We survey reservoirs and settling ponds for clients, and the crews are tired of rowing. I want us to build our own autonomous catamaran, a small surface vessel that steers itself between marker buoys by lidar and camera. We'd make two a year. It works on sheltered fresh water in rain and spray, so the electronics need IP65. Some ponds have only 200 mm of water at the edge.

It has to carry 1 kg of extra instruments. These change from job to job and can sit anywhere on the deck, so the crew must be able to level the boat at the bank without adding weight. I need 46 N of push ahead at standstill, and it must turn on the spot. With the 1 kg aboard and the boat levelled, the tops of the hulls must stay above flat water at full push, ahead or astern. Our chargers are for 14.8 V lithium packs. Plan on about 90 W in all when cruising, for 1.3 hours. The lidar must see at least the half circle ahead. People on any bank must be able to tell which of three states the boat is in. There must be a stop button on board that kills the drive even if the software has hung, but leaves the computer running. We also need to take over by radio if the computer fails.

Packed for the van it goes in a rack bay 1250 mm long, 700 wide and 600 high; it may stand taller on the water. Keep it under 12 kg without the instruments so one person can carry it. Weed and stones will wreck a drive unit now and then, so the crew must be able to swap one at the bank with hand tools, without opening a hull.

The designer's answer:

**Floating eleven kilos on two thin hulls**

I budget 8 kg, but the pieces as I draw them add up to about 9.2 kg, and the leads to another 0.5. With 1 kg of instruments the hulls must float nearly 11 kg. Each hull is 1,075 mm long, 134 wide and 78 deep, and the pair holds about 16 litres. Their combined waterplane is close to 0.24 m², so 1 kg sinks the boat 1,000,000 / 240,000 = 4 mm.

The hull centres are 440 mm apart. A 1 kg load at the deck's edge, 194 mm off centre, makes 1.9 N m. The roll stiffness is about 9,810 × 0.24 × 0.22² = 114 N m per radian, so the boat heels one degree. Width is no problem; trim fore and aft is. The drive sits low and aft and pushes the sterns down, so I keep the hulls 78 mm deep from amidships to the transom, with a keel flat 92 mm wide at the stern.

At two boats a year I want no closed moulds. On a printer of common size, hulls this long would need several glued joints under water. Instead, a 2 mm ASA sheet is vacuum-formed over a plug, which asks for 4 degrees of draft and leaves a skin of about 1.4 mm. The skin alone is too soft, so it is bonded to a routed foam core with seven closed air cells. A 3 mm plywood backing and a 1 mm ASA top close it. A printed PETG deflector, 42 mm high, turns the bow wave.

**A motor that is allowed to flood**

A rudder behind a propeller can't turn the boat without also driving it ahead, so I steer by difference of thrust. Each hull has one thruster giving 23 N ahead and an estimated 18 N astern. To turn on the spot, one is reversed and the other held to the same 18 N, which gives 2 × 18 × 0.22 = 8 N m.

A motor inside the hull would need a sloping shaft and a running seal through the skin. I put the motor in the water instead, inside the propeller's hub: epoxy-coated coils, no shaft seal, direct drive. The propeller is 76 mm across with a 40 mm hub, which leaves 0.0033 m² of disc. In a duct, 23 N needs a jet of √(23 / (1,000 × 0.0033)) = 2.6 m/s. A pitch of 56 mm at 3,600 rpm gives 3.4 m/s, which leaves room for slip. I expect this to take 0.17 N m, and the motor is rated at 0.26 and peaks at 0.35.

The air gap is only 0.47 mm, and no printed face may set it. One turned aluminium tube carries both acetal bushes and the stator, with seat and bore cut in one chucking. Outside the magnets runs a ring of 430 stainless with a 2 mm wall, thick enough to carry their flux.

Going ahead, the rotor bears on the aft bush's flange: 23 N on 59 mm² is 0.39 MPa, at 1.4 m/s. That is a lot for acetal running dry, so the thruster must only run under water.

The nozzle, stator base, cones and propellers are sintered nylon. Their shapes are awkward, and powder needs no supports. Sintered faces vary, so the joints have play: 0.25 mm round the stator base's feet, and a round hole and a slot for the tail's two pegs.

The nozzle and its hull flange are one piece, drawn against the keel by four M4 screws on a rubber gasket. The screws end in blind inserts in a solid ASA block inside, so none of them opens the hull. The lead snaps into a clip under the keel and has an inline plug. With four screws out, the plug parted and the cable tie at the rail's end cut, the whole thruster comes off. For weed in the propeller, two screws free the tail cone and two more the propeller.

**Levelling the boat without ballast**

A 1 kg instrument at the end of the deck sits 245 mm from the middle. Ballast at the far end of the hulls, about 450 mm out, would need 0.54 kg, and the brief rules out added weight. The bridge with all its gear weighs about 5.5 kg, and 6.5 with the instrument. Moving it 245 / 6.5 = 38 mm does the same job. So each hull top carries a rail with 31 holes at 23 mm, and the bridge bolts through it at three brackets a side. With twelve bolts out it slides up to four holes either way.

The brackets are printed in tough resin and joined in pairs by 20 × 20 × 1 mm aluminium tubes. If one tube took the whole 64 N at mid-span, over 440 mm, it would see 7,000 N mm on 459 mm³, or 15 MPa. The deck is 5 mm plywood, 490 × 388 mm, with M4 holes on the same 23 mm grid, so an instrument can go wherever there is free deck.

**Seeing, signalling, stopping**

The lidar stands at the forward end with the camera on its cap. The two black boxes behind it hide about 70 degrees each side of dead astern, which leaves some 218 degrees. A bought three-colour stack light stands above the boxes, its top 663 mm over the nozzles' undersides. That is too tall for the van, so it stands on a folding foot.

The boxes are bought IP65 mouldings, drilled. The largest holds two 14.8 V, 5 Ah packs, the power board and the speed controllers. The box above it holds the computer, autopilot and control board. The computer's processor sits against a heat sink outside the wall: 7 W × 3.5 K/W is a rise of 25 K, and the gap pad's 1 K/W adds 7 K. Whether that is cool enough in full sun must be worked out from the chosen computer's limit. Six leads leave aft through one gland in a printed hood. The thruster leads run along the rails with enough slack for the bridge to slide.

The stop relay's coil and the circuit that charges the speed controllers both hang behind the stop button. Pressing it cuts every feed to the thrusters whatever the software does, while computer and light stay on. The receiver's signal also reaches the autopilot without passing through the computer.

**Putting it together**

The thrusters are built first, then the hulls are bonded up and the thrusters screwed on. The aft bush goes in after the stator, because the stator's flatted bore won't pass the bush's flange. Boxes, lidar and light go on the deck, the packs are connected before the large box is closed, and the bridge goes on the rails last. Every lead from the large box's lid to the rest of the boat has a plug, so the lid lifts off with everything on it.

**Against the brief**

- Packed size: met. 1,110 mm long over the leads, 612 wide with the light folded out to starboard, 512 high to the mast antenna.
- Mass: met on estimate, about 9.7 kg; to be weighed.
- 200 mm of water: met on estimate. The nozzles reach 106 mm below the keel and draw about 160 mm loaded, some 10 more at full push.
- 46 N and turning on the spot: sized for it; to be tested on a line.
- 1 kg anywhere, levelled without ballast: met fore and aft, in 23 mm steps. Missed sideways, where nothing adjusts: a load at the deck's edge leaves one degree of heel. The deck must slide sideways on its brackets too, by 194 / 5.8 = 33 mm, since brackets and tubes, some 0.7 kg, stay put, and by a few more because the light stands off centre; that takes new brackets and more slack in the leads.
- Hull tops dry: not shown. I expect 13 mm at the stern at full push ahead and 11 mm at the bow at full push astern, and up to 5 mm less on one side if the load stands at the deck's edge. Where the hole pitch leaves the bridge half a step off, one end loses about 3 mm more, so at worst only a few millimetres remain, on estimated weights. The hulls must be made deeper, then tested. Whatever the new brackets, relay, packs, camera and receiver case add in weight takes another 4 mm per kilo, so this must be worked out again once they are chosen.
- 14.8 V and 1.3 hours: the voltage is met, the time only on paper and with new packs. 80% of 148 Wh is 118 Wh, and 1.3 hours at 90 W take 117, with nothing to spare as the packs age. Larger packs must be chosen. The second relay's coil, 0.13 A × 14.8 V = 2 W, must come out of those 90 W, as must anything more that a rated camera draws; the draw at cruise is to be measured.
- Half circle ahead: met with no instrument beside the lidar, 218 degrees. The window starts 49 mm above the deck, so a taller instrument there hides part of the half circle. Either the lidar must stand higher, or the buyer must agree to keep tall instruments aft, which is still to be asked. Steering between the buoys is to be tested afloat.
- Three states from any bank: the lenses are lit all round and stand above the boxes; how far they can be read in full sun is to be tested.
- Stop and radio takeover: met by the wiring as long as the single stop relay opens. If its contact welds, only software idles the motors, so the stop is to be tried before each launch. A second relay must go in series with it, its coil on the same stop loop. The button drops both and would hide one welded contact, so each coil must also switch by itself, to try its contact alone before a launch; the wiring for that and room on the power board are to be worked out.
- IP65: missed outside the boxes. The camera has no rating, and the radio receiver's case is only splash-proof. Both must be bought to IP65 or moved into the boxes; a rated camera may cost and weigh more. The lidar, the antennas and the charging plug are bought to IP65 or better. A network dongle has no rating, so it sits inside, straight in the computer's socket, and reaches less far than one with an antenna on the lid. XT plugs have no rating either, and an M12 data plug bears only 4 A a pole, less than the converter's 5 A. So the upper box takes its 5 V through an M12 power plug for 12 A, and its 14.8 V, behind a 7.5 A fuse, through one for 16 A. Each pair of wires enters its plug in a glue-lined sleeve, which gives the seal something round to grip. The bought boxes and light have it; my holes and glands in them are to be tested.
- Thruster swap at the bank: met, with a new cable tie each time.
- Two a year: met, with one forming plug as the only large tool.

Some weak spots stay open. The bridge's end holes are for levelling an off-centre load, and the rails must be marked to say so. With the load amidships and the bridge fully aft, the sterns go under at full push; fully forward, the bows are awash. The nozzles are the lowest point, so ashore the boat tips onto its forefeet and wants a cradle, still to be drawn. Reaching the packs means parting eight plugs, so I bring a charging lead outside. Bush wear is unproven, so a thruster must first be run in silty water to set when the bushes are changed.

**What must change before release**

The changes that the list above asks for are not yet in the model that follows. All of them hold up its release: the relay because a propeller that won't stop can cut someone, the others because the brief's needs hang on them.

design.py (build123d, millimetres) builds the pieces and their assembly, and ends with product, the parts list, where each made piece names the folder of its shop programs. Its other words: bodies: what moves as one, the first standing still; joins: how the copies of a body hold; joints: a tree, each at 0 in the pose drawn; stops: copies that meet at the end of a range; cables: drawn only; order: each copy with the way it comes from, and how far; show: about six seconds of the product at work; yearly: how many are made in a year; spec: the ratings, loads, sizes and flows of such a product; drives: what moves each axis; tools: tool points with their payload; balances: it walks, flies, swims or balances. Part 1 of 3:

FILE: design.py
"""Autonomous catamaran: two formed hulls with a flooded thruster each, under a perforated bridge that carries lidar, camera, four boxes and a stack light."""

import functools
import math

from build123d import *


CUT = Mode.SUBTRACT
UP, DOWN, AFT, FORE, STARBOARD, PORT = (0, 0, 1), (0, 0, -1), (1, 0, 0), (-1, 0, 0), (0, 1, 0), (0, -1, 0)

# Holes
m25_clear, m3_clear, m4_clear, m5_clear = 2.9, 3.4, 4.5, 5.5
m3_insert_hole, m4_insert_hole = 4, 5
pilot_29, rail_pilot = 2.3, 2.6  # for thread-forming screws
m3_sink, rail_sink = 6.8, 6  # ISO 10642 heads, and the rail screws'
sunk_in = (m3_sink - 2.24 * 3) / 2  # an M3 head lies so far down its countersink
grid = 23  # rail and deck holes

# Hulls; their pieces have the hull top at z = 0
hull_y, hull_z = 220, 184
stem_x, transom_x = 25, 1100
skin, sheer_drop = 1.4, 0.2
hull_draft = 4  # of sides, stem and transom
keel_aft = 78
hull_rows = [  # x, half beam, depth, half width of the keel flat; deep and full aft, to keep the sterns dry with payload and thrust
    (stem_x, 6, 40, 2.5), (110, 22, 57, 3), (195, 38, 66, 4), (300, 54, 72, 8), (480, 67, 76, 22), (640, 67, keel_aft, 36), (880, 66, keel_aft, 46), (transom_x, 61, keel_aft, 46)]
bilge_fullness, stem_r, transom_r = 0.75, 1.5, 3
top_t, backing_t, seam_w = 1, 3, 4
core_x, core_gap, core_land = (65, 1088), 0.5, 15  # foam core, its glue line and the upright part of its side
core_cells = [(200, 322, 46, 46), (330, 455, 76, 54), (464, 562, 96, 58), (570, 662, 100, 62), (671, 800, 102, 63), (809, 897, 102, 63), (905, 1078, 100, 57)]  # from, to, width, depth: sealed air cells
cell_r = 12
spine_w, window_land = 28, 3  # the backing has a window each side of the rail over every cell but the first
keel_block, keel_window, keel_hole_depth = (92, 76, 10), (44, 32), 7.5  # solid sheet with blind holes, so that no screw opens the hull
keel_pocket_r = 7
deflector_h, deflector_wall, deflector_foot = 42, 2.5, 8
deflector_top = [(0, 1.5), (80, 34), (205, 56)]
deflector_bottom = [(stem_x, 4.5), (110, 21.5), (205, 39)]
deflector_top_end, deflector_end = 165, 196
rail_w, rail_h, rail_hole_z = 16, 14, 7
first_rail_hole, rail_holes, rail_lengths = 310, 5, 5
rail_l, rail_end_l = rail_holes * grid, 132
rail_x = [first_rail_hole - grid / 2 + k * rail_l for k in range(rail_lengths + 1)]
rail_screw_x = (grid, 4 * grid)  # from the front of each length
rail_screws = [x + s for x in rail_x for s in rail_screw_x]
last_rail_hole = rail_x[-1] + 5.5 * grid
top_pair_x, top_pair_y, top_pair_gap = [479 + 11 * k * grid for k in range(3)], 42, 18  # pairs of screws, bedded in sealant, hold the top to the backing; their nuts, and those to starboard of the rail
top_screws = [(x + i * top_pair_gap / 2, j * top_pair_y) for x in top_pair_x for i in (-1, 1) for j in (-1, 1)]
top_tab = (36, 20)  # of the backing, under each pair
rail_nose_l, rail_nose_h = 42, 8

# Thrusters; their pieces have z aft along the shaft from the nozzle's mouth, and y up
nozzle_x, shaft_z = 960, 49
nozzle_l, nozzle_bore, nozzle_d, nozzle_lip_d = 45, 78, 93, 98
pod_d, pod_wall = 40, 2.5
split_z, tail_screw_r, tail_seat, tail_peg_d = 33, 44, 6, 3  # the nozzle's tail comes off with two screws, and the propeller after it
tail_screws, tail_pegs = [(way * tail_screw_r, 0) for way in (-1, 1)], [(0, way * (nozzle_bore + nozzle_d) / 4) for way in (-1, 1)]
peg_play, peg_slot, tail_clear = 0.4, 4.4, 3.8  # one peg's hole locates the tail; the other's is a radial slot, which only clocks it
pad_y, pad_w = 48, 28
arms = range(45, 360, 90)
pocket_r, foot_w, foot_l, arm_t, arm_screw_z, arm_screw_r = 44, 8, 14, 5, 7, 46
foot_play = 0.25  # at the end and both sides of each foot, since both pieces are as sintered; the four screws, drawn up evenly, centre the motor
foot_r = pocket_r - foot_play
base_front, base_web, base_back, base_boss_d = -8, -5, 6, 15
tube_d, tube_shoulder_d, tube_end, tube_edge = 11, 13.5, 25, 0.3  # the turned bearing tube carries bushes and stator, and so alone sets the air gap
tube_press, stator_play, tube_flat, flat_play = 0.06, 0.05, 4.8, 0.1  # knurled in the base; the stator is bonded on its seat and driven by a flat
stator_z, stator_l, stator_d, stator_slots = 10, 12, 28, 9
bush_d, bush_l, bush_flange_d, bush_flange_t, bush_press = 7, 6, 10, 1, 0.05
shaft_d, shaft_play, shaft_press, shaft_front, shaft_edge = 5, 0.1, 0.06, -16, 0.4  # half the play goes when the bushes are pressed in; the seat is knurled
end_play = 0.25
shaft_groove, set_screw_l = (3.15, 0.5), 4  # the collar's set screw stands in this groove
collar_d, collar_l, collar_edge = 12, 6, 0.4
collar_z = base_front - bush_flange_t - end_play - collar_l
rotor_boss_z, rotor_face, rotor_shoulder, rotor_back = tube_end + bush_flange_t + end_play, 28, 32, 33
ring_d, ring_bore, ring_front, ring_press, ring_edge = 36, 32, 7.5, 0.05, 0.5  # its wall carries the magnets' flux unsaturated; pressed on a knurled seat
magnets, magnet_t, magnet_l, magnet_arc, magnet_z = 12, 1.5, 14, 24, 9
cage_r, cage_play = (14.7, ring_bore / 2 - 0.1), 0.75  # degrees beside each magnet
prop_d, prop_front, prop_back, prop_screw_r, prop_blades, blade_z = 76, 7, 36, 10, 3, 25
flush_d = 4
blade_rows = [(12, 26, 3.2, 32), (20, 30, 2.8, 24), (29, 33, 2.2, 17), (39, 28, 1.5, 13)]  # radius, chord, thickness, angle: a pitch of 56
nose_l, nose_screw_r, nose_seat, nose_well = 33, 14, 8, 6
lead_r, lead_hole, potting_d = 12.5, 7, 9  # the motor lead's way, between the upper arms
lead_d, channel_w = 6.3, 6  # the flange's channel grips the lead against the hull
lead_clip_x, clip_base, clip_l, clip_wall, clip_mouth = 1072, (14, 30, 1.5), 10, 1, 5.5  # the lead snaps in and out, so that a thruster comes off whole
clip_axis = clip_base[2] + 0.5 + lead_d / 2
cup_front, tail_z, tail_l = 37.5, 46, 28
mount_size, mount_r, mount_t, mount_middle, mount_recess = (84, 68), 9, 8.25, 20, 1.5
mount_screws = [(i * 34, j * 26) for i in (-1, 1) for j in (-1, 1)]  # from the flange's middle
gasket_t, gasket_gap = 1, 0.75  # free and squeezed

# Bridge
deck_x, deck_w, deck_t, deck_r, deck_z = (392, 882), 388, 5, 3, 243
deck_columns = [402 + k * grid for k in range(21)]
deck_rows = [k * grid for k in range(-8, 9)]
bracket_x = [first_rail_hole + k * grid for k in (6.5, 15.5, 21.5)]
bracket_w, bracket_out, bracket_in, saddle_play, saddle_nut_h = 45, 14, 16, 0.2, 5.4  # the saddle bolts are pins, drawn up only snug
tongue_t, tongue_end = 8, 50
tube_a, tube_wall, tube_r, spigot_l, tube_bolt = 20, 1, 2, 28, 15  # cross members
tube_l = 2 * (hull_y - tongue_end)
trim = 4 * grid

# Lidar and camera
lidar_x, plate_a, plate_t, plate_r, plate_edge = 448, 116, 16, 8, 0.5
plate_bolts = [(i * 2 * grid, j * 2 * grid) for i in (-1, 1) for j in (-1, 1)]
lidar_screws = [(i * 24, j * 24) for i in (-1, 1) for j in (-1, 1)]
lidar_dowels, dowel_d, dowel_depth = [(0, -34), (0, 34)], 3, 4
plate_pocket_a, plate_pocket_r, plate_web = 107, 6.5, 4
plate_post = 14
lidar_z = deck_z + plate_t
lidar_foot_d, lidar_base_d, lidar_base_h, lidar_flutes = 94, 88, 33, 24
window_d, window_h = 85, 32
lidar_cap_d, lidar_ring_h, lidar_fin_h, lidar_fins = 92, 14, 15, 28
lidar_top = lidar_z + lidar_base_h + window_h + lidar_ring_h + lidar_fin_h
camera_pad = (58, 70, 3)
camera_size, camera_foot, camera_lens_d, camera_lens_l, camera_base = (16, 86, 30), 6, 22, 16, 56

# Boxes, bought and drilled: length, width, height, flange; their pieces have the floor's underside at z = 0
box_wall, box_floor, box_r, rim_w, post_in = 2, 2.5, 6, 6, 8.5
post_core_d, post_core_in = 8.5, 6.5  # from the walls' outer faces: 2.25 of wall stays all round, with or without a flange
cord_d, groove_h, cord_bend, cord_round = 3, 2, 5, 5.5  # sponge cord, squeezed by a third, inboard of the lid screws
lid_top_t, black_lid_t, lid_grip = 2.5, 3, 7
boss_d, boss_h = 9, 10
black_box, black_lid_h, black_skirt = (120, 120, 56, 2), 22, 11
black_x, black_y = 571, (-4.5 * grid, 5.5 * grid)
black_bolts = [(deck_columns[7] - black_x, j * 1.5 * grid) for j in (-1, 1)]
black_grommet_d, black_grommet_hole, black_grommet_z, black_cut = 38, 25, 31, 15
black_top = deck_z + black_box[2] + black_lid_h
white_box, white_lid_h, white_skirt = (224, 208, 66, 2), 24, 5
white_x = deck_columns[16]
frame_rib, frame_strap, frame_boss, frame_hole_depth = (4.5, 21), (8, 2), (11, 12), 9.5  # under the white lid; its inserts are blind
white_bolts = [(i * 3 * grid, j * 4 * grid) for i in (-1, 1) for j in (-1, 1)]
white_grommet_d, white_grommet_hole, white_grommet_z, white_grommet_pitch, white_cut = 48, 32, 33, 59, 18
white_top = deck_z + white_box[2] + white_lid_h
upper_box, clear_lid_h, clear_well_d = (140, 164, 73, 0), 16, 6.5
upper_x, upper_y = 735, 10
upper_bolts = [(i * 50, j * 50) for i in (-1, 1) for j in (-1, 1)]
upper_grommet_y, upper_grommet_z = -8, 32  # in the aft wall
# Sealed sockets in the forward wall (IEC 61076-2), so that the white lid lifts off with all that stands on it
m12_socket, m8_socket = (12, 15, 34), (8, 10, 24)  # thread, across, the plug's length
data_sockets, data_z = {"camera": -24, "ethernet": 44}, 26
signal_sockets, signal_z = {"run": -22, "throttle": 4, "radio": 30, "receiver": 56}, 59
socket_collar, socket_stub, socket_nut_h = 4, 8, 3
socket_y, socket_z, plug_grip = -50, 46, 0.06
# There stand the M12 power sockets, 5 V forward and 14.8 V aft, keyed differently, so that they cannot be swapped
upper_top = white_top + upper_box[2] + clear_lid_h
hood_size, hood_z, hood_wall, hood_end_t, hood_rim = (64, 52, 37), 32, 3, 8, (1.5, 7)  # across, high, long
hood_gland, hood_nut_h, hood_lead_r = (32, 36, 28), 5, 8  # thread, across flats, high; one gland seals all six leads
hood_leads = {"throttle": (30, 3), "run": (90, 3), "lidar": (150, 5.5), "stop": (210, 5), "port": (270, lead_d), "starboard": (330, lead_d)}  # angle, diameter
hood_spigot = (hood_size[0] - hood_wall, hood_size[1] - hood_wall)
switch_y, switch_thread = 59, 19  # main switch in the aft wall
lid_gland, gland_nut_h, gland_pitch, gland_play = (16, 19, 18), 4, 1.5, 0.3
pair_d, pair_y = 3.2, 2.2  # each 5 V wire has its own hole in the lid gland's seal
vent_thread, vent_flats, vent_nut_h = 12, 15, 3  # the battery box breathes through a membrane in its starboard wall
tape_w, tape_t = 19, 0.4

# In and on the boxes
tray_size, tray_slot = (190, 196, 1.5), (22, 3)
tray_screws = [(i * 84, j * 88) for i in (-1, 1) for j in (-1, 1)]
tray_top = deck_z + boss_h + tray_size[2]
battery_volts, thruster_amps = 14.8, 9
battery_size, battery_y, battery_pad_t = (140, 46, 34), 62, 3
strap_w, strap_t = 20, 1
strap_slots = [j * battery_y + i * (battery_size[1] + strap_t) / 2 for j in (-1, 1) for i in (-1, 1)]
board_t, board_hole = 1.6, 3.2
power_board, power_x, standoff_h, standoff_hole = (136, 70), -22, 8, 4.2
power_holes = [(i * (power_board[0] / 2 - 5), j * (power_board[1] / 2 - 5)) for i in (-1, 1) for j in (-1, 1)]
power_z = tray_top - tray_size[2] + standoff_h
esc_size, esc_at = (36, 24, 10), [(68, -15), (68, 15)]
computer_x, computer_z, computer_spacer, chip_h, thermal_pad = -8, 34, 10, 2, (16, 16, 2)  # upright on the starboard wall, its processor toward the heat sink
computer_middle = -10  # of its holes and its processor
computer_pitch = (49, 58)
computer_holes = [(i * computer_pitch[0] / 2, computer_middle + j * computer_pitch[1] / 2) for i in (-1, 1) for j in (-1, 1)]
port_face, usb_x, usb_z, network_at = 44, (-19, -1), (5, 12.5), (17.5, 8)  # the computer's sockets look aft, 32 from the wall
antenna_socket = (12, -30)  # U.FL, of the computer's 2.4 GHz radio
# The spacers pass through the wall and seat on the heat sink, so metal alone sets the pad's gap and bears the screws; a sponge frame presses the wall against their shoulders
pad_gap, sponge_t, sponge_gap, sponge_w = 1.5, 3, 2, 11  # the pad is squeezed by a quarter, the sponge by a third
spacer_flats, spacer_neck, spigot_d, spigot_hole, spigot_edge = 8, (5.5, 3), 5, 5.3, 0.3
sink_gap = sponge_gap + box_wall + computer_spacer
sink_size, sink_fins, fin_t, fin_h, fin_pitch, sink_pad_d = (60, 81, 3), 12, 1.25, 14, 7.25, 22  # outside the wall
shelf_size, shelf_y, shelf_post_l, shelf_notch = (108, 114, 2.5), -5, 40, (14, 26)  # the notch clears the computer's plugs
shelf_z = boss_h + shelf_post_l
shelf_posts = [(i * 45, y) for i in (-1, 1) for y in (-38, 16)]
control_board, control_at, control_boss = (76, 50), (0, -33), 6
control_holes = [(i * (control_board[0] / 2 - 4), j * (control_board[1] / 2 - 4)) for i in (-1, 1) for j in (-1, 1)]
# Sockets on the boards: where pin 1 lies
power_sockets = {"battery 1": (-60, -13), "battery 2": (-48, -13), "port drive": (45, -7), "starboard drive": (57, -7), "control": (-20, -26), "converter": (-10, -26), "lidar": (0, -26), "charge": (-44, -26), "switch": (-30, -26.5), "stop": (26, 30), "run": (39, 30)}
control_sockets = {"supply": (22, -20), "light": (22, 10), "run": (-26, 19), "computer": (-24, -20), "receiver": (-6, 19), "autopilot": (7, 19)}
shelf_top = white_top + shelf_z + shelf_size[2]
autopilot_size, autopilot_at = (70, 44, 15), (0, 30)
radio_size, converter_size, interface_size = (34, 60, 10), (36, 60, 20), (72, 44, 20)
radio_x, converter_x, interface_at = -34, 27, (13, 5.5)
interface_sockets = {"lidar": (-13, 10), "network": (-28, -13), "supply": (-28, 2)}  # on its top, each in line with its grommet
# Angled plugs: thick, wide and high over the socket's face; the boot's diameter, height and reach
usb_plug, network_plug, supply_plug, lidar_plug = (8, 15, 16, 7, 12, 15), (12, 14, 16, 7, 12, 16), (10, 10, 14, 8, 9, 16), (15, 15, 23, 12, 16, 26)
usb_nose, network_nose, supply_nose = (4.5, 12, 9), (8, 11.7, 13), (5.5, 9.5)  # USB-A, RJ45, and a barrel of 5.5 x 2.1
latch_w, latch_t, latch_gap, latch_barb = 3.2, 0.8, 1.2, 0.6  # of the RJ45
mast_hole, lid_gland_at = 6.5, (-30, 34)
stop_at, stop_hole = (26, -22), 22.3
receiver_size, receiver_at = (56, 34, 40), (14, 32)
gps_size, gps_at, whip_at = (49, 49, 13), (15, -22), (-41, 10)
dongle_size = (7, 15, 8)  # thick, wide and high over the computer's USB socket

# Stack light, bought; foot and knuckle have the hinge at their origin
light_x, light_y, hinge_z = 836, 60, 398
light_d, lens_bore, lens_h, lens_ribs, divider_h, light_spigot = 56, 51, 46, 15, 5, 4
body_z, body_h, body_floor, cap_h = 441, 65, 5, 8
lens_z = [body_z + body_h + k * (lens_h + divider_h) for k in range(3)]
cap_z = lens_z[2] + lens_h
drum_d, drum_l, washer_t, washer_gap, washer_d = 46, 38, 1, 0.8, 24
stem_d, neck_d, foot_a, foot_t, foot_pitch = 23, 30, 60, 5, 47
foot_bolts = [(i * foot_pitch / 2, j * foot_pitch / 2) for i in (-1, 1) for j in (-1, 1)]
lid_inserts = [(upper_x + x, upper_y + y) for x, y in upper_bolts] + [(light_x + x, light_y + y) for x, y in foot_bolts]
fold, dog_r, dog_arc, dog_l = 90, (14, 20.5), 45, 4.5  # two stop dogs in two tracks
dog_starts = [(fold - dog_arc) / 2 + turn for turn in (0, 180)]
hinge_seat = 11  # washer and nut from the middle
light_lead_x, stem_seat, stem_bead = 8, 14, (7, 10)  # the stem's end sits in the body, locked by a bead
led_column = 16  # LEDs on all four faces


def place(x, y, z, axis=UP, x_dir=None):
    """A place whose z points along axis."""
    return Location(Plane((x, y, z), x_dir=x_dir or (AFT if abs(axis[0]) < 0.5 else STARBOARD), z_dir=axis))


def slab(length, width, z0, z1, r=0, at=((0, 0),), on=Plane.XY, mode=Mode.ADD):
    with BuildSketch(on.offset(z0)) as outline:
        with Locations(*at):
            RectangleRounded(length, width, r) if r else Rectangle(length, width)
    extrude(outline.sketch, z1 - z0, dir=on.z_dir, mode=mode)


def disc(d, z0, z1, at=((0, 0),), on=Plane.XY, mode=Mode.ADD):
    with BuildSketch(on.offset(z0)) as outline:
        with Locations(*at):
            Circle(d / 2)
    extrude(outline.sketch, z1 - z0, dir=on.z_dir, mode=mode)


def bore(d, z0, z1, at=((0, 0),), on=Plane.XY):
    disc(d, z0, z1, at, on, CUT)


def slot(length, width, z0, z1, at, angle=0):
    with BuildSketch(Plane.XY.offset(z0)) as outline:
        with Locations(*at):
            SlotOverall(length, width, rotation=angle)
    extrude(outline.sketch, z1 - z0, dir=UP, mode=CUT)


def hexagon(flats, z0, z1, at=((0, 0),), on=Plane.XY, mode=Mode.ADD):
    with BuildSketch(on.offset(z0)) as outline:
        with Locations(*at):
            RegularPolygon(flats / 2, 6, major_radius=False)
    extrude(outline.sketch, z1 - z0, dir=on.z_dir, mode=mode)


def prism(points, z0, z1, on=Plane.XY, mode=Mode.ADD):
    with BuildSketch(on.offset(z0)) as outline:
        with BuildLine():
            Polyline(*points, close=True)
        make_face()
    extrude(outline.sketch, z1 - z0, dir=on.z_dir, mode=mode)


def sector(radii, start, arc, z0, z1, on=Plane.XY, mode=Mode.ADD):
    with BuildSketch(on.offset(z0)) as outline:
        with BuildLine():
            a, b = (CenterArc((0, 0), r, start, arc) for r in radii)
            Line(a @ 0, b @ 0)
            Line(a @ 1, b @ 1)
        make_face()
    extrude(outline.sketch, z1 - z0, dir=on.z_dir, mode=mode)


def turned(profile, mode=Mode.ADD):
    """Revolves (radius, z) points about Z."""
    with BuildSketch(Plane.XZ) as section:
        with BuildLine():
            Polyline(*profile, close=True)
        make_face()
    revolve(section.sketch, Axis.Z, mode=mode)


def countersink(d, z, at, on=Plane.XY):
    """A 90 degree cone, d across at z, that narrows against the plane's normal."""
    with Locations(*[on.location * Pos(x, y, z) for x, y in at]):
        Cone(0.5, d / 2, d / 2 - 0.5, align=(Align.CENTER, Align.CENTER, Align.MAX), mode=CUT)


def flare(length, width, r, z0, z1, grow, mode=Mode.ADD):
    """A rounded rectangle that grows all round from z0 to z1."""
    sections = []
    for z, more in ((z0, 0), (z1, grow)):
        with BuildSketch(Plane.XY.offset(z)) as outline:
            RectangleRounded(length + 2 * more, width + 2 * more, r + more)
        sections.append(outline.sketch)
    loft(sections, ruled=True, mode=mode)


def radial(angle):
    """The plane whose normal points out from Z at that angle, with its x along Z."""
    return Plane((0, 0, 0), x_dir=UP, z_dir=(math.cos(math.radians(angle)), math.sin(math.radians(angle)), 0))


def polar(r, angle):
    return r * math.cos(math.radians(angle)), r * math.sin(math.radians(angle))


FROM_BELOW = Plane((0, 0, 0), x_dir=AFT, z_dir=DOWN)
FROM_TOP = Plane((0, 0, 0), x_dir=UP, z_dir=STARBOARD)  # of a thruster: x along the shaft, y across


# ---------------------------------------------------------------- Hulls

def hull_row(x):
    """Half beam, depth and keel flat at x, on fair curves through the rows."""
    k = min(max(sum(row[0] <= x for row in hull_rows) - 1, 0), len(hull_rows) - 2)
    a, b = hull_rows[k], hull_rows[k + 1]
    h, t = b[0] - a[0], (x - a[0]) / (b[0] - a[0])

    def slope(j, i):
        p, q = ((hull_rows[n + 1][i] - hull_rows[n][i]) / (hull_rows[n + 1][0] - hull_rows[n][0]) for n in (max(j - 1, 0), min(j, len(hull_rows) - 2)))
        return 2 * p * q / (p + q) if p * q > 0 else 0

    return [(1 + 2 * t) * (1 - t) ** 2 * a[i] + t * (1 - t) ** 2 * h * slope(k, i) + t * t * (3 - 2 * t) * b[i] + t * t * (t - 1) * h * slope(k + 1, i) for i in (1, 2, 3)]


def hull_section(x, inset, top, land):
    """A station, inset from the outside: flared sides, round bilges and a keel flat. With land, so much of each side stands upright."""
    half, depth, flat = hull_row(x)
    lift = inset * math.hypot(1, hull_row(x + 1)[1] - depth)
    draft = math.tan(math.radians(hull_draft))
    rake = draft * (1 - 2 * (x - stem_x) / (transom_x - stem_x))
    lean, rise = min(draft, (half - flat) / depth / 2), 0 if land else top
    shoulder, floor = bilge_fullness * depth - 0.4 * lift, flat + bilge_fullness * (half - lean * depth - flat) - inset * (1 - 0.6 * half / depth)
    poles = [(half - inset + lean * rise, rise), (half - inset - lean * shoulder, -shoulder), (floor, lift - depth), (flat - inset * (1 - half / depth) ** 3, lift - depth)]
    sides = [Edge.make_bezier(*[(x - rake * z, way * y, z) for y, z in poles]) for way in (1, -1)]
    edges = [Edge.make_line(sides[0] @ 1, sides[1] @ 1)]
    if land:
        sides = [side.trim(land / side.length, 1) for side in sides]
        tops = [Vector(x - rake * top, (side @ 0).Y, top) for side in sides]
        edges += [Edge.make_line(point, side @ 0) for point, side in zip(tops, sides)]
    else:
        tops = [side @ 0 for side in sides]
    return Wire([*sides, *edges, Edge.make_line(*tops)])


@functools.cache
def hull_body(inset=0, top=0, stations=26):
    first, last = stem_x + inset, transom_x - inset
    with BuildPart() as body:
        loft([Face(hull_section(first + (last - first) * k / (stations - 1), inset, top, 0)) for k in range(stations)])
        transom = body.faces().sort_by(Axis.X)[-1]
        fillet(transom.edges().sort_by(Axis.Z)[:-1], transom_r + skin - inset)
    return body.part


def sheer(inset, z):
    """The hull's outline in plan, inset from the outside."""
    first = next(x for x in range(stem_x, transom_x) if x >= stem_x + inset and hull_row(x)[0] >= inset + 1.5)
    last = transom_x - inset
    stations = [first + (last - first) * k / 25 for k in range(26)]
    with BuildSketch(Plane.XY.offset(z)) as outline:
        with BuildLine():
            a, b = (Spline(*[(x, way * (hull_row(x)[0] - inset)) for x in stations]) for way in (1, -1))
            Line(a @ 0, b @ 0)
            Line(a @ 1, b @ 1)
        make_face()
        fillet(outline.vertices().group_by(Axis.X)[-1], transom_r + 0.5)
    return outline.sketch


def make_hull_shell():
    with BuildPart() as shell:
        add(hull_body(0, -sheer_drop))
        fillet(shell.faces().sort_by(Axis.X)[0].edges().sort_by(Axis.Z)[:-1], stem_r)
        add(hull_body(skin, 1), mode=CUT)
        bore(m4_clear, -keel_aft - 1, -keel_aft + skin + 1, [(nozzle_x + mount_middle + x, y) for x, y in mount_screws])
    return shell.part


@functools.cache
def core_body(stations=26):
    first, last = core_x[0] - 6, core_x[1] + 6
    with BuildPart() as body:
        loft([Face(hull_section(first + (last - first) * k / (stations - 1), skin + core_gap, -top_t - backing_t, core_land)) for k in range(stations)])
    return body.part


def make_hull_core():
    with BuildPart() as core:
        add(core_body())
        slab(core_x[1] - core_x[0], 200, -100, 0, at=[(sum(core_x) / 2, 0)], mode=Mode.INTERSECT)
        slab(keel_block[0] + 1, keel_block[1] + 1, -keel_aft, skin - keel_aft + keel_block[2], keel_pocket_r, [(nozzle_x + mount_middle, 0)], mode=CUT)
        for x0, x1, width, depth in core_cells:
            slab(x1 - x0, width, -top_t - backing_t - depth, 0, cell_r, [((x0 + x1) / 2, 0)], mode=CUT)
    return core.part


def make_keel_block():
    with BuildPart() as block:
        slab(keel_block[0], keel_block[1], 0, keel_block[2], keel_pocket_r)
        slab(*keel_window, 0, keel_block[2], keel_pocket_r, mode=CUT)
        bore(m4_insert_hole, 0, keel_hole_depth, mount_screws)
    return block.part


def make_hull_backing():
    holes = [(x, 0) for x in rail_screws]
    with BuildPart() as backing:
        extrude(sheer(skin + 0.45, 0), backing_t, dir=UP)
        for x0, x1, width, _ in core_cells[1:]:
            across = (width - spine_w) / 2 - window_land
            slab(x1 - x0 - 2 * window_land, across, 0, backing_t, 5, [((x0 + x1) / 2, way * (spine_w + across) / 2) for way in (-1, 1)], mode=CUT)
        slab(*top_tab, 0, backing_t, 4, [(x, way * top_pair_y) for x in top_pair_x for way in (-1, 1)])
        bore(m3_clear, 0, backing_t, holes + top_screws)
        countersink(rail_sink, 0, holes, FROM_BELOW)
    return backing.part


def make_hull_top():
    with BuildPart() as top:
        extrude(sheer(skin + seam_w, 0), top_t, dir=UP)
        bore(m3_clear, 0, top_t, [(x, 0) for x in rail_screws] + top_screws)
    return top.part


def make_deck_seam():
    with BuildPart() as seam:
        extrude(sheer(skin + 0.2, 0), top_t, dir=UP)
        extrude(sheer(skin + seam_w - 0.1, 0), top_t, dir=UP, mode=CUT)
    return seam.part


def deflector_plan(rows, z, inset=0):
    """A pointed outline with two arcs for sides; inset, its point moves aft."""
    (x0, y0), (x1, y1), (x2, y2) = rows
    point = (x0 + inset * (x1 - x0) / (y1 - y0) * 0.8, 0.8 if inset else y0)
    with BuildSketch(Plane.XY.offset(z)) as outline:
        with BuildLine():
            a, b = (ThreePointArc((point[0], way * point[1]), (x1 + inset, way * (y1 - 0.8 * inset)), (x2 + inset, way * (y2 - 0.85 * inset))) for way in (1, -1))
            Line(a @ 0, b @ 0)
            Line(a @ 1, b @ 1)
        make_face()
    return outline.sketch


def make_deflector():
    with BuildPart() as deflector:
        loft([deflector_plan(deflector_bottom, 0), deflector_plan(deflector_top, deflector_h)], ruled=True)
        loft([deflector_plan(deflector_bottom, 2, deflector_wall), deflector_plan(deflector_top, deflector_h + 0.5, deflector_wall)], ruled=True, mode=CUT)
        extrude(deflector_plan(deflector_bottom, 0, deflector_foot), 3, dir=UP, mode=CUT)
        prism([(deflector_end, -1), (deflector_end, 4), (deflector_top_end - 1, deflector_h + 1), (230, deflector_h + 1), (230, -1)], -70, 70, Plane.XZ, CUT)
    return deflector.part


def rail_of(length):
    with BuildPart() as rail:
        slab(length, rail_w, 0, rail_h, at=[(length / 2, 0)])
        chamfer(rail.edges().group_by(Axis.Z)[-1] + rail.edges().filter_by(Axis.Z), 0.6)
        bore(m4_clear, -rail_w, rail_w, [((k + 0.5) * grid, rail_hole_z) for k in range(round(length / grid))], Plane.XZ)
        bore(rail_pilot, 0, 11.5, [(x, 0) for x in rail_screw_x])
    return rail.part


def make_rail():
    return rail_of(rail_l)


def make_rail_end():
    return rail_of(rail_end_l)


def make_rail_nose():
    with BuildPart() as nose:
        prism([(0, 0), (0, rail_nose_h), (rail_nose_h - rail_nose_l, rail_nose_h), (-rail_nose_l, 1), (-rail_nose_l, 0)], -rail_w / 2, rail_w / 2, Plane.XZ)
    return nose.part


# ---------------------------------------------------------------- Thrusters

def make_nozzle():
    """Duct, pad and hull flange in one."""
    inner, outer, lip = nozzle_bore / 2, nozzle_d / 2, nozzle_lip_d / 2
    top, middle, screws = pad_y + mount_t, [(mount_middle, 0)], [(mount_middle + z, x) for z, x in mount_screws]
    with BuildPart() as nozzle:
        with BuildSketch(Plane.XZ):
            with BuildLine():
                ThreePointArc((lip - 2.5, 0), (lip - 0.7, 0.8), (lip, 2.5))
                Polyline((lip, 2.5), (lip, 12), (outer, 20), (outer, split_z), (inner, split_z), (inner, 10))
                RadiusArc((inner, 10), (lip - 2.5, 0), -11)
            make_face()
        revolve(axis=Axis.Z)
        slab(split_z - 4, pad_w, inner + 4, pad_y, 4.5, [(split_z / 2 + 1, 0)], FROM_TOP)
        slab(*mount_size, pad_y, top, mount_r, middle, FROM_TOP)
        slab(mount_size[0], channel_w, top - channel_w, top, 0, middle, FROM_TOP, CUT)
        bore(m4_clear, pad_y, top, screws, FROM_TOP)
        bore(9, pad_y, pad_y + mount_recess, screws, FROM_TOP)
        disc(9, split_z - 11, split_z, tail_screws)
        bore(m3_insert_hole, split_z - 7.5, split_z, tail_screws)
        bore(tail_peg_d + peg_play, split_z - 4, split_z, tail_pegs[1:])
        slot(peg_slot, tail_peg_d + peg_play, split_z - 4, split_z, tail_pegs[:1], 90)
        for angle in arms:
            slab(foot_l + 1, foot_w + 2 * foot_play, inner - 2, pocket_r, at=[((foot_l - 1) / 2, 0)], on=radial(angle), mode=CUT)
            bore(m3_clear, pocket_r, lip + 1, [(arm_screw_z, 0)], radial(angle))
            bore(6, arm_screw_r, lip + 1, [(arm_screw_z, 0)], radial(angle))
    return nozzle.part


def bullet(r, z, length, mode=Mode.ADD):
    """A cone with a curved side and a round tip, from z over length."""
    with BuildSketch(Plane.XZ) as section:
        with BuildLine():
            Bezier((r, z), (r, z + 0.5 * length), (0.3 * r, z + length), (0, z + length))
            Polyline((0, z + length), (0, z), (r, z))
        make_face()
    revolve(section.sketch, Axis.Z, mode=mode)


def make_tail_cone():
    """The cone stands on four vanes in the nozzle's trailing ring."""
    inner, outer = nozzle_bore / 2, nozzle_d / 2
    with BuildPart() as cone:
        with BuildSketch(Plane.XZ):
            with BuildLine():
                Polyline((inner, split_z), (outer, split_z), (outer, nozzle_l - 1.5), (outer - 1.5, nozzle_l), (outer - 3, nozzle_l))
                RadiusArc((outer - 3, nozzle_l), (inner, split_z), -18)
            make_face()
        revolve(axis=Axis.Z)
        for angle in arms:
            slab(nozzle_l - cup_front - 1, 2.4, pod_d / 2 - 1, outer - 2, 1, [((nozzle_l + cup_front - 1) / 2, 0)], radial(angle))
        disc(pod_d, cup_front, tail_z)
        bullet(pod_d / 2, tail_z, tail_l)
        bore(pod_d - 2 * pod_wall, cup_front, tail_z)
        bullet(pod_d / 2 - pod_wall, tail_z, tail_l - pod_wall, CUT)
        bore(flush_d, tail_z, tail_z + tail_l)
        disc(9, split_z, split_z + tail_seat, tail_screws)
        bore(tail_clear, split_z, split_z + tail_seat, tail_screws)
        bore(9, split_z + tail_seat, nozzle_l, tail_screws)
        disc(tail_peg_d, split_z - 3, split_z, tail_pegs)
        chamfer(cone.edges().group_by(Axis.Z)[0], 0.5)
    return cone.part


def make_nose_cone():
    screws = [(-nose_screw_r, 0), (nose_screw_r, 0)]
    with BuildPart() as cone:
        bullet(pod_d / 2, base_front, -nose_l)
        bullet(pod_d / 2 - pod_wall, base_front, pod_wall - nose_l, CUT)
        disc(9, base_front - nose_seat, base_front, screws)
        bore(m3_clear, base_front - nose_seat, base_front, screws)
        bore(lead_hole, base_front - nose_l, base_front, [(0, lead_r)])
        for width, r, angle in ((nose_well, nose_screw_r, 0), (nose_well, nose_screw_r, 180), (lead_hole, lead_r, 90)):  # the screws' wells and the lead's way open outward, down to a flat land
            slot(pod_d - 2 * r + width, width, base_front - nose_l, base_front - nose_seat, [polar(pod_d / 2, angle)], angle)
    return cone.part


def make_stator_base():
    hub, inner = pod_d / 2, nozzle_bore / 2
    screws = [(-nose_screw_r, 0), (nose_screw_r, 0)]
    with BuildPart() as base:
        turned([(0, base_front), (hub, base_front), (hub, base_back), (hub - pod_wall, base_back), (hub - pod_wall, base_web), (base_boss_d / 2, base_web), (base_boss_d / 2, base_back), (0, base_back)])
        for angle in arms:
            sections = []
            for r, z0, z1, t in ((hub - 1, base_front + 0.5, base_back - 0.5, arm_t - 1), (inner + 1, 2.5, 11.5, arm_t + 0.5)):
                with BuildSketch(radial(angle).offset(r), mode=Mode.PRIVATE) as foil:
                    with Locations(((z0 + z1) / 2, 0)):
                        SlotOverall(z1 - z0, t)
                sections.append(foil.sketch)
            loft(sections)
            slab(foot_l - 2, foot_w, inner, foot_r, at=[(foot_l / 2 + 1, 0)], on=radial(angle))
            bore(pilot_29, foot_r - 9, foot_r, [(arm_screw_z, 0)], radial(angle))
        turned([(foot_r - 0.7, foot_l), (foot_r + 1, foot_l), (foot_r + 1, foot_l - 1.7)], CUT)  # lead-in
        disc(9, base_web, 0, screws)
        bore(m3_insert_hole, base_front, base_front + 6, screws)
        bore(tube_d, base_front, base_back)
        countersink(tube_d + 2 * tube_edge, base_back, [(0, 0)])
        disc(potting_d + 3, base_web, base_back, [(0, lead_r)])  # the cup in which the lead's end is potted
        bore(potting_d, base_web, base_back, [(0, lead_r)])
        bore(lead_hole, base_front, base_web, [(0, lead_r)])
        bore(flush_d, base_front, base_web, [polar(lead_r, a) for a in (225, 270, 315)])
    return base.part


def make_bearing_tube():
    spigot, seat, shoulder, inner = (tube_d + tube_press) / 2, (tube_d - stator_play) / 2, tube_shoulder_d / 2, bush_d / 2
    with BuildPart() as tube:
        turned([(inner + tube_edge, base_front), (spigot - tube_edge, base_front), (spigot, base_front + tube_edge), (spigot, base_back), (shoulder, base_back), (shoulder, stator_z), (seat, stator_z),
                (seat, tube_end - tube_edge), (seat - tube_edge, tube_end), (inner + tube_edge, tube_end), (inner, tube_end - tube_edge), (inner, base_front + tube_edge)])
        slab(tube_end - stator_z, tube_d, tube_flat, seat, at=[((stator_z + tube_end) / 2, 0)], on=radial(0), mode=CUT)
    return tube.part


def bush_profile():
    r, seat, flange = shaft_d / 2, (bush_d + bush_press) / 2, bush_flange_d / 2
    return [(r, -bush_l), (seat - 0.3, -bush_l), (seat, -bush_l + 0.3), (seat, 0), (flange, 0), (flange, bush_flange_t), (r, bush_flange_t)]


def make_bush():
    with BuildPart() as bush:
        turned(bush_profile())
    return bush.part


def make_shaft():
    run, seat = (shaft_d - shaft_play) / 2, (shaft_d + shaft_press) / 2
    with BuildPart() as shaft:
        turned([(0, shaft_front), (run - shaft_edge, shaft_front), (run, shaft_front + shaft_edge), (run, rotor_boss_z), (seat, rotor_boss_z),
                (seat, rotor_back - shaft_edge), (seat - shaft_edge, rotor_back), (0, rotor_back)])
        start, end = (collar_z + (collar_l + way * shaft_groove[0]) / 2 for way in (-1, 1))
        turned([(run - shaft_groove[1], start), (run, start), (run, end), (run - shaft_groove[1], end)], CUT)
    return shaft.part


def make_collar():
    with BuildPart() as collar:
        disc(collar_d, 0, collar_l)
        chamfer(collar.edges().filter_by(GeomType.CIRCLE), collar_edge)
        bore(shaft_d, 0, collar_l)
        bore(3, 0, collar_d, [(collar_l / 2, 0)], radial(0))  # M3
    return collar.part


def make_rotor_base():
    seat, boss = (ring_bore + ring_press) / 2, bush_flange_d / 2
    with BuildPart() as base:
        turned([(0, rotor_boss_z), (boss, rotor_boss_z), (boss, rotor_face), (seat - 0.5, rotor_face), (seat, rotor_face + 0.5), (seat, rotor_shoulder), (ring_d / 2, rotor_shoulder), (ring_d / 2, rotor_back), (0, rotor_back)])
        bore(shaft_d, rotor_boss_z, rotor_back)
        bore(3, rotor_face, rotor_back, [(-prop_screw_r, 0), (prop_screw_r, 0)])  # M3
        bore(flush_d, rotor_face, rotor_back, [(0, -prop_screw_r), (0, prop_screw_r)])
    return base.part


def make_rotor_ring():
    with BuildPart() as ring:
        turned([(ring_bore / 2, ring_front + ring_edge), (ring_bore / 2 + ring_edge, ring_front), (ring_d / 2 - ring_edge, ring_front), (ring_d / 2, ring_front + ring_edge), (ring_d / 2, rotor_shoulder), (ring_bore / 2, rotor_shoulder)])
    return ring.part


def make_magnet():
    outer = ring_bore / 2 - 0.03
    with BuildPart() as magnet:
        with BuildSketch(Plane.XZ):
            with Locations((outer - magnet_t / 2, magnet_z + magnet_l / 2)):
                Rectangle(magnet_t, magnet_l)
        revolve(axis=Axis.Z, revolution_arc=magnet_arc)
    return magnet.part


def make_magnet_cage():
    """Lies on the rotor base; each magnet slides between two fingers, down to the ring."""
    pitch = 360 / magnets
    with BuildPart() as cage:
        disc(2 * cage_r[1], magnet_z + magnet_l, rotor_face)
        chamfer(cage.edges().group_by(Axis.Z)[-1], 0.4)
        bore(2 * cage_r[0], magnet_z + magnet_l, rotor_face)
        for k in range(magnets):
            sector(cage_r, k * pitch + magnet_arc + cage_play, pitch - magnet_arc - 2 * cage_play, magnet_z, magnet_z + magnet_l)
    return cage.part


def make_stator_core():
    middle = stator_z + stator_l / 2
    with BuildPart() as stator:
        disc(stator_d, stator_z, stator_z + stator_l)
        bore(stator_d - 2.4, stator_z, stator_z + stator_l)
        for k in range(stator_slots):
            slab(stator_l, 1.8, 10, stator_d, at=[(middle, 0)], on=radial((k + 0.5) * 360 / stator_slots), mode=CUT)
        disc(tube_d + 4, stator_z, stator_z + stator_l)
        for k in range(stator_slots):
            slab(stator_l, 2.6, 7, 13.2, at=[(middle, 0)], on=radial(k * 360 / stator_slots))  # tooth
        bore(tube_d, stator_z, stator_z + stator_l)
        countersink(tube_d + 2 * tube_edge, -stator_z, [(0, 0)], FROM_BELOW)
        slab(stator_l, 6, tube_flat + flat_play, tube_d / 2 + 1, at=[(middle, 0)], on=radial(0))  # the bore's flat
    return stator.part


def make_stator_coils():
    middle = [(stator_z + stator_l / 2, 0)]
    with BuildPart() as coils:
        for k in range(stator_slots):
            slab(stator_l + 5, 5.4, 7.8, 12.3, 2.4, middle, radial(k * 360 / stator_slots))
            slab(stator_l, 2.6, 7.8, 12.3, 0, middle, radial(k * 360 / stator_slots), CUT)
        turned([(9.5, stator_z - 3), (11, stator_z - 3), (11, stator_z - 1.5), (9.5, stator_z - 1.5)])  # the links between the coils
    return coils.part


def propeller_of(hand):
    with BuildPart(mode=Mode.PRIVATE) as blade:
        for r, chord, t, angle in blade_rows:
            with BuildSketch(Plane((r, 0, blade_z), x_dir=(0, *polar(1, hand * angle)), z_dir=AFT)):
                with BuildLine():
                    back = ThreePointArc((-chord / 2, -0.45), (0, 0.25 - t), (chord / 2, -0.45))
                    Polyline(back @ 1, (chord / 2, 0.45), (-chord / 2, 0.45), back @ 0)
                make_face()
        loft()
        disc(prop_d, prop_front, prop_back, mode=Mode.INTERSECT)
    with BuildPart() as propeller:
        disc(pod_d, prop_front, prop_back)
        with PolarLocations(0, prop_blades):
            add(blade.part)
        turned([(0, prop_front), (ring_d / 2 + 0.65, prop_front), (ring_d / 2 + 0.15, prop_front + 0.5), (ring_d / 2 + 0.15, rotor_back), (0, rotor_back)], CUT)
        bore(m3_clear, rotor_back, prop_back, [(-prop_screw_r, 0), (prop_screw_r, 0)])
        bore(flush_d, rotor_back, prop_back, [(0, -prop_screw_r), (0, prop_screw_r)])
    return propeller.part


def make_right_propeller():
    return propeller_of(1)


def make_left_propeller():
    return propeller_of(-1)


def make_mount_gasket():
    with BuildPart() as gasket:
        slab(*mount_size, 0, gasket_t, mount_r)
        bore(m4_clear, 0, gasket_t, mount_screws)
    return gasket.part


def make_lead_clip():
    """Bonded under the keel; z points away from it, to the open mouth between its two jaws."""
    r, mouth = lead_d / 2, clip_mouth / 2
    throat = clip_axis + math.sqrt(r * r - mouth * mouth)
    with BuildPart() as clip:
        slab(clip_base[0], clip_base[1], 0, clip_base[2], 2)
        disc(lead_d + 2 * clip_wall, -clip_l / 2, clip_l / 2, [(0, clip_axis)], Plane.YZ)
        bore(lead_d, -clip_l / 2, clip_l / 2, [(0, clip_axis)], Plane.YZ)
        prism([(-mouth, clip_axis), (mouth, clip_axis), (mouth, throat + 0.3), (mouth + 1.5, throat + 3), (-mouth - 1.5, throat + 3), (-mouth, throat + 0.3)], -clip_l / 2, clip_l / 2, Plane.YZ, CUT)  # with a lead-in
    return clip.part


# ---------------------------------------------------------------- Bridge

def make_deck():
    with BuildPart() as deck:
        with BuildSketch():
            with Locations((sum(deck_x) / 2, 0)):
                RectangleRounded(deck_x[1] - deck_x[0], deck_w, deck_r)
            with Locations(*[(x, y) for x in deck_columns for y in deck_rows]):
                Circle(m4_clear / 2, mode=CUT)
        extrude(amount=deck_t)
    return deck.part


def make_bracket():
    """Stands over the rail's middle on the hull top, with y inboard."""
    top, edge, jaw = deck_z - hull_z, hull_y - deck_w / 2 - 0.3, rail_w / 2 + saddle_play
    under, bolt_y = top - deck_t, hull_y - deck_rows[-1]
    tube_z, spigot = under - tube_a / 2, tube_a - 2 * tube_wall - 0.4
    bolts = [(-grid / 2, rail_hole_z), (grid / 2, rail_hole_z)]
    with BuildPart() as bracket:
        with BuildSketch(Plane.YZ):
            with BuildLine():
                Polyline((-5, 23), (-bracket_out, 13), (-bracket_out, 0.5), (-jaw - 0.5, 0.5), (-jaw, 1), (-jaw, rail_h), (jaw, rail_h), (jaw, 1), (jaw + 0.5, 0.5), (bracket_in, 0.5), (bracket_in, 14), (4, 23))
                RadiusArc((4, 23), (27, under - tongue_t), 25)
                Polyline((27, under - tongue_t), (tongue_end, under - tongue_t), (tongue_end, under), (edge, under), (edge, top), (edge - 3, top))
                RadiusArc((edge - 3, top), (-5, 23), -38)
            make_face()
        extrude(amount=bracket_w / 2, both=True)
        prism([(2, 22), (tongue_end, under - tube_a), (tongue_end, under - 1), (20, under - 4)], -7, 7, Plane.YZ)  # web
        slab(spigot, spigot, -tongue_end - spigot_l, -tongue_end, 1, [(0, tube_z)], Plane.XZ)
        chamfer(bracket.faces().sort_by(Axis.Y)[-1].edges(), 0.6)
        bore(m4_clear, -tube_a, tube_a, [(tongue_end + tube_bolt, tube_z)], Plane.YZ)
        bore(m4_clear, -bracket_in, bracket_out, bolts, Plane.XZ)
        hexagon(7.2, -bracket_in, saddle_nut_h - bracket_in, bolts, Plane.XZ, CUT)  # captive lock nuts
        bore(m4_clear, under - tongue_t, under, [(x, bolt_y) for x, _ in bolts])
    return bracket.part


def make_cross_member():
    with BuildPart() as tube:
        slab(tube_a, tube_a, -tube_l / 2, tube_l / 2, tube_r, on=Plane.XZ)
        slab(tube_a - 2 * tube_wall, tube_a - 2 * tube_wall, -tube_l / 2, tube_l / 2, tube_r - tube_wall, on=Plane.XZ, mode=CUT)
        bore(m4_clear, -tube_a, tube_a, [(way * (tube_l / 2 - tube_bolt), 0) for way in (-1, 1)], Plane.YZ)
    return tube.part


def notched_pocket(length, width, notch, r, post_r, z=0):
    """A pocket's outline that leaves a post in each corner."""
    with BuildSketch(Plane.XY.offset(z)) as outline:
        Rectangle(length, width)
        with GridLocations(length, width, 2, 2):
            Rectangle(2 * notch, 2 * notch, mode=CUT)
        fillet(outline.vertices().sort_by(lambda v: abs(v.X) + abs(v.Y))[4:], r)
        fillet(outline.vertices().sort_by(lambda v: abs(v.X) + abs(v.Y))[:4], post_r)
    return outline.sketch


def plate_pocket():
    return notched_pocket(plate_pocket_a, plate_pocket_a, plate_post, plate_pocket_r, plate_pocket_r)


def make_lidar_plate():
    with BuildPart() as plate:
        slab(plate_a, plate_a, 0, plate_t, plate_r)
        chamfer(plate.edges().filter_by(Plane.XY), plate_edge)
        extrude(plate_pocket(), plate_t - plate_web, dir=UP, mode=CUT)
        bore(m4_clear, 0, plate_t, plate_bolts)
        bore(m3_clear, 0, plate_t, lidar_screws)
        bore(dowel_d, 0, plate_t, lidar_dowels)
    return plate.part

# ---------------------------------------------------------------- Lidar and camera, bought

def make_lidar_base():
    with BuildPart() as base:
        turned([(0, 0), (lidar_foot_d / 2, 0), (lidar_foot_d / 2, 7), (lidar_base_d / 2, lidar_base_h - 3), (lidar_base_d / 2, lidar_base_h), (37, lidar_base_h), (37, 8), (7.5, 8), (7.5, 30), (0, 30)])
        bore(10.6, 0, lidar_base_h, [polar(lidar_foot_d / 2 + 1.6, (k + 0.5) * 360 / lidar_flutes) for k in range(lidar_flutes)])
        disc(15, 38, 56, [(16, 0)], radial(0))  # socket
        bore(3, 0, 6, lidar_screws)  # M3
        bore(dowel_d + 0.05, 0, dowel_depth + 0.5, lidar_dowels)
    return base.part


def make_lidar_window():
    with BuildPart() as window:
        disc(window_d, lidar_base_h, lidar_base_h + window_h)
        bore(window_d - 4, lidar_base_h, lidar_base_h + window_h)
    return window.part


def make_lidar_cap():
    z0 = lidar_base_h + window_h
    z1, z2 = z0 + lidar_ring_h, z0 + lidar_ring_h + lidar_fin_h
    with BuildPart() as cap:
        turned([(window_d / 2 - 3, z0), (window_d / 2 + 0.5, z0), (window_d / 2 + 1.5, z1), (27, z1), (27, z2), (0, z2), (0, z1 - 3), (window_d / 2 - 3, z1 - 3)])
        for k in range(lidar_fins):
            prism([(z0 + 4, 42), (z0 + 7, lidar_cap_d / 2), (z2 - 1, lidar_cap_d / 2), (z2, lidar_cap_d / 2 - 1), (z2, 26), (z1 - 1, 26), (z1 - 1, 42)], -1, 1,
                  Plane((0, 0, 0), x_dir=UP, z_dir=(*polar(1, k * 360 / lidar_fins), 0)))
    return cap.part


def make_lidar_stator():  # on its driver board
    with BuildPart() as stator:
        disc(70, 8, 9.6)
        disc(32, 9.6, 17)
        for k in range(12):
            slab(6, 6, 15, 23, 2, [(13.6, 0)], radial(k * 30))
        bore(15, 8, 17)
    return stator.part


def make_lidar_bearing():
    with BuildPart() as bearing:
        disc(24, 0, 5)
        bore(15, 0, 5)
    return bearing.part


def make_lidar_turret():  # magnet bell, encoder disc, optics, boards and heat sink
    with BuildPart() as turret:
        turned([(12.03, 19), (24, 19), (24, 11), (27, 11), (27, 19), (35, 19), (35, 20), (16, 20), (16, 32), (35, 32), (35, 35), (0, 35), (0, 31), (12.03, 31)])
        slab(22, 54, 35, 62, 2, [(-4, 0)])
        disc(22, -33, -15, [(-13, 49), (13, 49)], Plane.YZ)
        slab(1.6, 46, 35, 64, at=[(11, 0), (16, 0), (21, 0)])
        slab(20, 1.5, 62, 72, at=[(-4, 5 * k) for k in range(-5, 6)])
    return turret.part


def make_camera_pad():
    with BuildPart() as pad:
        slab(camera_pad[0], camera_pad[1], 0, camera_pad[2], 4)
    return pad.part


def make_camera():
    length, width, height = camera_size
    lenses = [(way * camera_base / 2, camera_foot + height * 0.6) for way in (-1, 1)]
    with BuildPart() as camera:
        slab(width, height, -length / 2, length / 2, 4, [(0, camera_foot + height / 2)], Plane.YZ)
        slab(width, height, -0.4, 0.4, 0, [(0, camera_foot + height / 2)], Plane.YZ, CUT)  # the seam of its two shells
        slab(width - 1, height - 1, -0.4, 0.4, 3.5, [(0, camera_foot + height / 2)], Plane.YZ)
        slab(24, 40, 0, camera_foot, 3, [(-4, 0)])
        disc(camera_lens_d, -length / 2 - camera_lens_l, -length / 2, lenses, Plane.YZ)
        disc(camera_lens_d + 1, -length / 2 - camera_lens_l + 2, -length / 2 - camera_lens_l + 4.5, lenses, Plane.YZ)  # focusing rings
        bore(camera_lens_d - 6, -length / 2 - camera_lens_l, -length / 2 - camera_lens_l + 2, lenses, Plane.YZ)
        disc(8, width / 2, width / 2 + 8, [(0, camera_foot + 8)], Plane.XZ)  # strain relief
    return camera.part


# ---------------------------------------------------------------- Boxes

def box_posts(box):
    length, width, _, flange = box
    return [(i * (length / 2 + flange - post_in), j * (width / 2 + flange - post_in)) for i in (-1, 1) for j in (-1, 1)]


def rim_line(box, inset, z=0):
    """An outline at inset from the rim's outer edge, which passes inboard of the four lid screws."""
    length, width, _, flange = box
    out = rim_w / 2 - inset
    return notched_pocket(length + 2 * (flange - inset), width + 2 * (flange - inset), post_in + cord_round - rim_w / 2, cord_bend + out, cord_round - out, z)


def box_shell(box):
    """Walls, floor, rim with the seal's groove, and four posts for the lid's inserts."""
    length, width, height, flange = box
    room, under_rim = flange + box_wall, height - 3
    slab(length, width, 0, height, box_r)
    if flange:
        flare(length, width, box_r, height - 2.5 - flange, height - 2.5, flange)
        slab(length + 2 * flange, width + 2 * flange, height - 2.5, height, box_r + flange)
    ledge = under_rim - (rim_w - room)
    extrude(rim_line(box, room, box_floor), ledge - box_floor, dir=UP, mode=CUT)
    loft([rim_line(box, room, ledge), rim_line(box, rim_w, under_rim)], ruled=True, mode=CUT)
    extrude(rim_line(box, rim_w, under_rim), height - under_rim, dir=UP, mode=CUT)
    extrude(rim_line(box, (rim_w - cord_d) / 2, height) - rim_line(box, (rim_w + cord_d) / 2, height), groove_h, dir=DOWN, mode=CUT)
    bore(m3_insert_hole, height - 7.5, height, box_posts(box))
    bore(post_core_d, 0, height - 10, [(i * (length / 2 - post_core_in), j * (width / 2 - post_core_in)) for i in (-1, 1) for j in (-1, 1)])  # the posts are cored from below


def floor_bosses(at):
    disc(boss_d, box_floor, boss_h, at)
    bore(m3_insert_hole, box_floor, boss_h, at)


def lid_shell(box, height, skirt, top_t=lid_top_t):
    """A stepped lid on its rim at z = 0, with a well for each screw."""
    length, width, _, flange = box
    a, b, r, step = length + 2 * flange, width + 2 * flange, box_r + flange, flange + 1
    slab(a, b, 0, skirt, r)
    flare(a, b, r, skirt, skirt + step, -step)
    slab(a - 2 * step, b - 2 * step, skirt + step, height - 1.5, r - step)
    flare(a - 2 * step, b - 2 * step, r - step, height - 1.5, height, -1.5)
    extrude(rim_line(box, rim_w), height - top_t, dir=UP, mode=CUT)
    bore(m3_clear, 0, height, box_posts(box))
    bore(m3_sink, lid_grip, height, box_posts(box))
    countersink(m3_sink, lid_grip, box_posts(box))


def make_black_box():
    half = black_box[0] / 2
    with BuildPart() as box:
        box_shell(black_box)
        for wall in (Plane.XZ, Plane.YZ):
            bore(black_grommet_hole, -half, half, [(0, black_grommet_z)], wall)
        bore(m4_clear, 0, box_floor, black_bolts)
    return box.part


def make_radio_lid():
    with BuildPart() as lid:
        lid_shell(black_box, black_lid_h, black_skirt, black_lid_t)
        bore(mast_hole, 0, black_lid_h)
        bore(lid_gland[0] + gland_play, 0, black_lid_h, [lid_gland_at])
    return lid.part


def make_stop_lid():
    with BuildPart() as lid:
        lid_shell(black_box, black_lid_h, black_skirt, black_lid_t)
        bore(stop_hole, 0, black_lid_h, [stop_at])
    return lid.part


def make_white_box():
    length, width, _, _ = white_box
    row = [(k * white_grommet_pitch, white_grommet_z) for k in (-1, 0, 1)]
    with BuildPart() as box:
        box_shell(white_box)
        bore(white_grommet_hole, 0, width / 2, row, Plane.XZ)
        bore(white_grommet_hole, -width / 2, 0, row[:2], Plane.XZ)
        bore(vent_thread + gland_play, -width / 2, 0, row[2:], Plane.XZ)
        bore(white_grommet_hole, -length / 2, 0, row, Plane.YZ)
        bore(white_grommet_hole, 0, length / 2, row[:1], Plane.YZ)
        bore(switch_thread + 0.3, 0, length / 2, [(switch_y, white_grommet_z)], Plane.YZ)
        slab(hood_spigot[0] + 0.3, hood_spigot[1] + 0.3, length / 2 - box_wall, length / 2, box_r - hood_wall / 2, [(0, hood_z)], Plane.YZ, CUT)
        bore(m4_clear, 0, box_floor, white_bolts)
        floor_bosses(tray_screws)
    return box.part


def make_white_lid():
    with BuildPart() as lid:
        lid_shell(white_box, white_lid_h, white_skirt)
        bore(m4_clear, 0, white_lid_h, [(x - white_x, y) for x, y in lid_inserts])
    return lid.part


def make_lid_frame():
    """Bonded under the white lid, whose ceiling is z = 0; its ribs carry a push on the stack light out to the walls."""
    inserts = [(x - white_x, y) for x, y in lid_inserts]
    (x0, y0), (x1, y1), (x2, y2), (x3, y3) = inserts[0], inserts[3], inserts[4], inserts[7]
    x_end, y_end = (side / 2 + white_box[3] - rim_w - 0.5 for side in white_box[:2])
    with BuildPart() as frame:
        slab(2 * x_end, frame_rib[0], -frame_rib[1], 0, at=[(0, y2)])
        slab(frame_rib[0], 2 * y_end, -frame_rib[1], 0, at=[(x2, 0)])
        slab(x_end - x2, frame_rib[0], -frame_rib[1], 0, at=[((x_end + x2) / 2, y3)])
        slab(frame_rib[0], y_end - y2, -frame_rib[1], 0, at=[(x3, (y_end + y2) / 2)])
        slab(frame_strap[0], y1 - y0, -frame_strap[1], 0, at=[(x, (y0 + y1) / 2) for x in (x0, x1)])
        disc(frame_boss[0], -frame_boss[1], 0, inserts)
        bore(m4_insert_hole, -frame_hole_depth, 0, inserts)
    return frame.part


def make_upper_box():
    half, side = upper_box[0] / 2, upper_box[1] / 2
    with BuildPart() as box:
        box_shell(upper_box)
        bore(black_grommet_hole, 0, half, [(upper_grommet_y, upper_grommet_z)], Plane.YZ)
        bore(m12_socket[0] + gland_play, -half, half, [(socket_y, socket_z)], Plane.YZ)  # through both walls
        for size, row, z in ((m12_socket, data_sockets, data_z), (m8_socket, signal_sockets, signal_z)):
            bore(size[0] + gland_play, -half, 0, [(y, z) for y in row.values()], Plane.YZ)
        bore(sink_pad_d + 1, -side, 0, [(computer_x + computer_middle, computer_z)], Plane.XZ)
        bore(spigot_hole, -side, 0, [(computer_x + along, computer_z + up) for up, along in computer_holes], Plane.XZ)
        bore(m4_clear, 0, box_floor, upper_bolts)
        floor_bosses(shelf_posts)
    return box.part


def make_clear_lid():
    length, width, land = *upper_box[:2], 3
    with BuildPart() as lid:
        slab(length, width, 0, clear_lid_h, box_r)
        fillet(lid.edges().group_by(Axis.Z)[-1], 2)
        extrude(rim_line(upper_box, rim_w), land, dir=UP, mode=CUT)
        extrude(rim_line(upper_box, lid_top_t, land), clear_lid_h - lid_top_t - land, dir=UP, mode=CUT)
        slab(1.5, rim_w - lid_top_t, land, clear_lid_h - lid_top_t, at=[(i * (length / 2 - 27), j * (width - rim_w - lid_top_t) / 2) for i in (-1, 1) for j in (-1, 1)])  # ribs
        bore(m3_clear, 0, clear_lid_h, box_posts(upper_box))
        bore(clear_well_d, lid_grip, clear_lid_h, box_posts(upper_box))
    return lid.part


def make_outlet_hood():
    """z runs aft from the white box's wall, y up."""
    (width, height, length), (proud, rim_l) = hood_size, hood_rim
    with BuildPart() as hood:
        slab(width, height, 0, length - rim_l, box_r)
        slab(width + 2 * proud, height + 2 * proud, length - rim_l, length, box_r + proud)
        chamfer(hood.edges().group_by(Axis.Z)[-1], 1)
        slab(*hood_spigot, -box_wall, 0, box_r - hood_wall / 2)
        slab(width - 2 * hood_wall, height - 2 * hood_wall, -box_wall, length - hood_end_t, box_r - hood_wall, mode=CUT)
        bore(hood_gland[0] + gland_play, length - hood_end_t, length)  # for an M32 gland
        hexagon(hood_gland[1] + gland_play, length - hood_end_t, length - hood_end_t + hood_nut_h, mode=CUT)  # captive lock nut
    return hood.part


def make_sink_gasket():
    with BuildPart() as gasket:
        slab(*[side + sponge_w for side in computer_pitch], 0, sponge_t, 4, [(0, computer_middle)])
        slab(*[side - sponge_w for side in computer_pitch], 0, sponge_t, 4, [(0, computer_middle)], mode=CUT)
        bore(spigot_hole, 0, sponge_t, computer_holes)
    return gasket.part


def make_computer_spacer():
    """Its shoulder lies on the wall's inner face at z = 0."""
    neck_z = computer_spacer - spacer_neck[1]
    with BuildPart() as spacer:
        hexagon(spacer_flats, 0, neck_z)
        disc(spacer_neck[0], neck_z, computer_spacer)
        disc(spigot_d, computer_spacer - sink_gap, 0)
        chamfer(spacer.edges().sort_by(Axis.Z)[0], spigot_edge)
        bore(2.5, computer_spacer - sink_gap, computer_spacer)  # M2.5
    return spacer.part
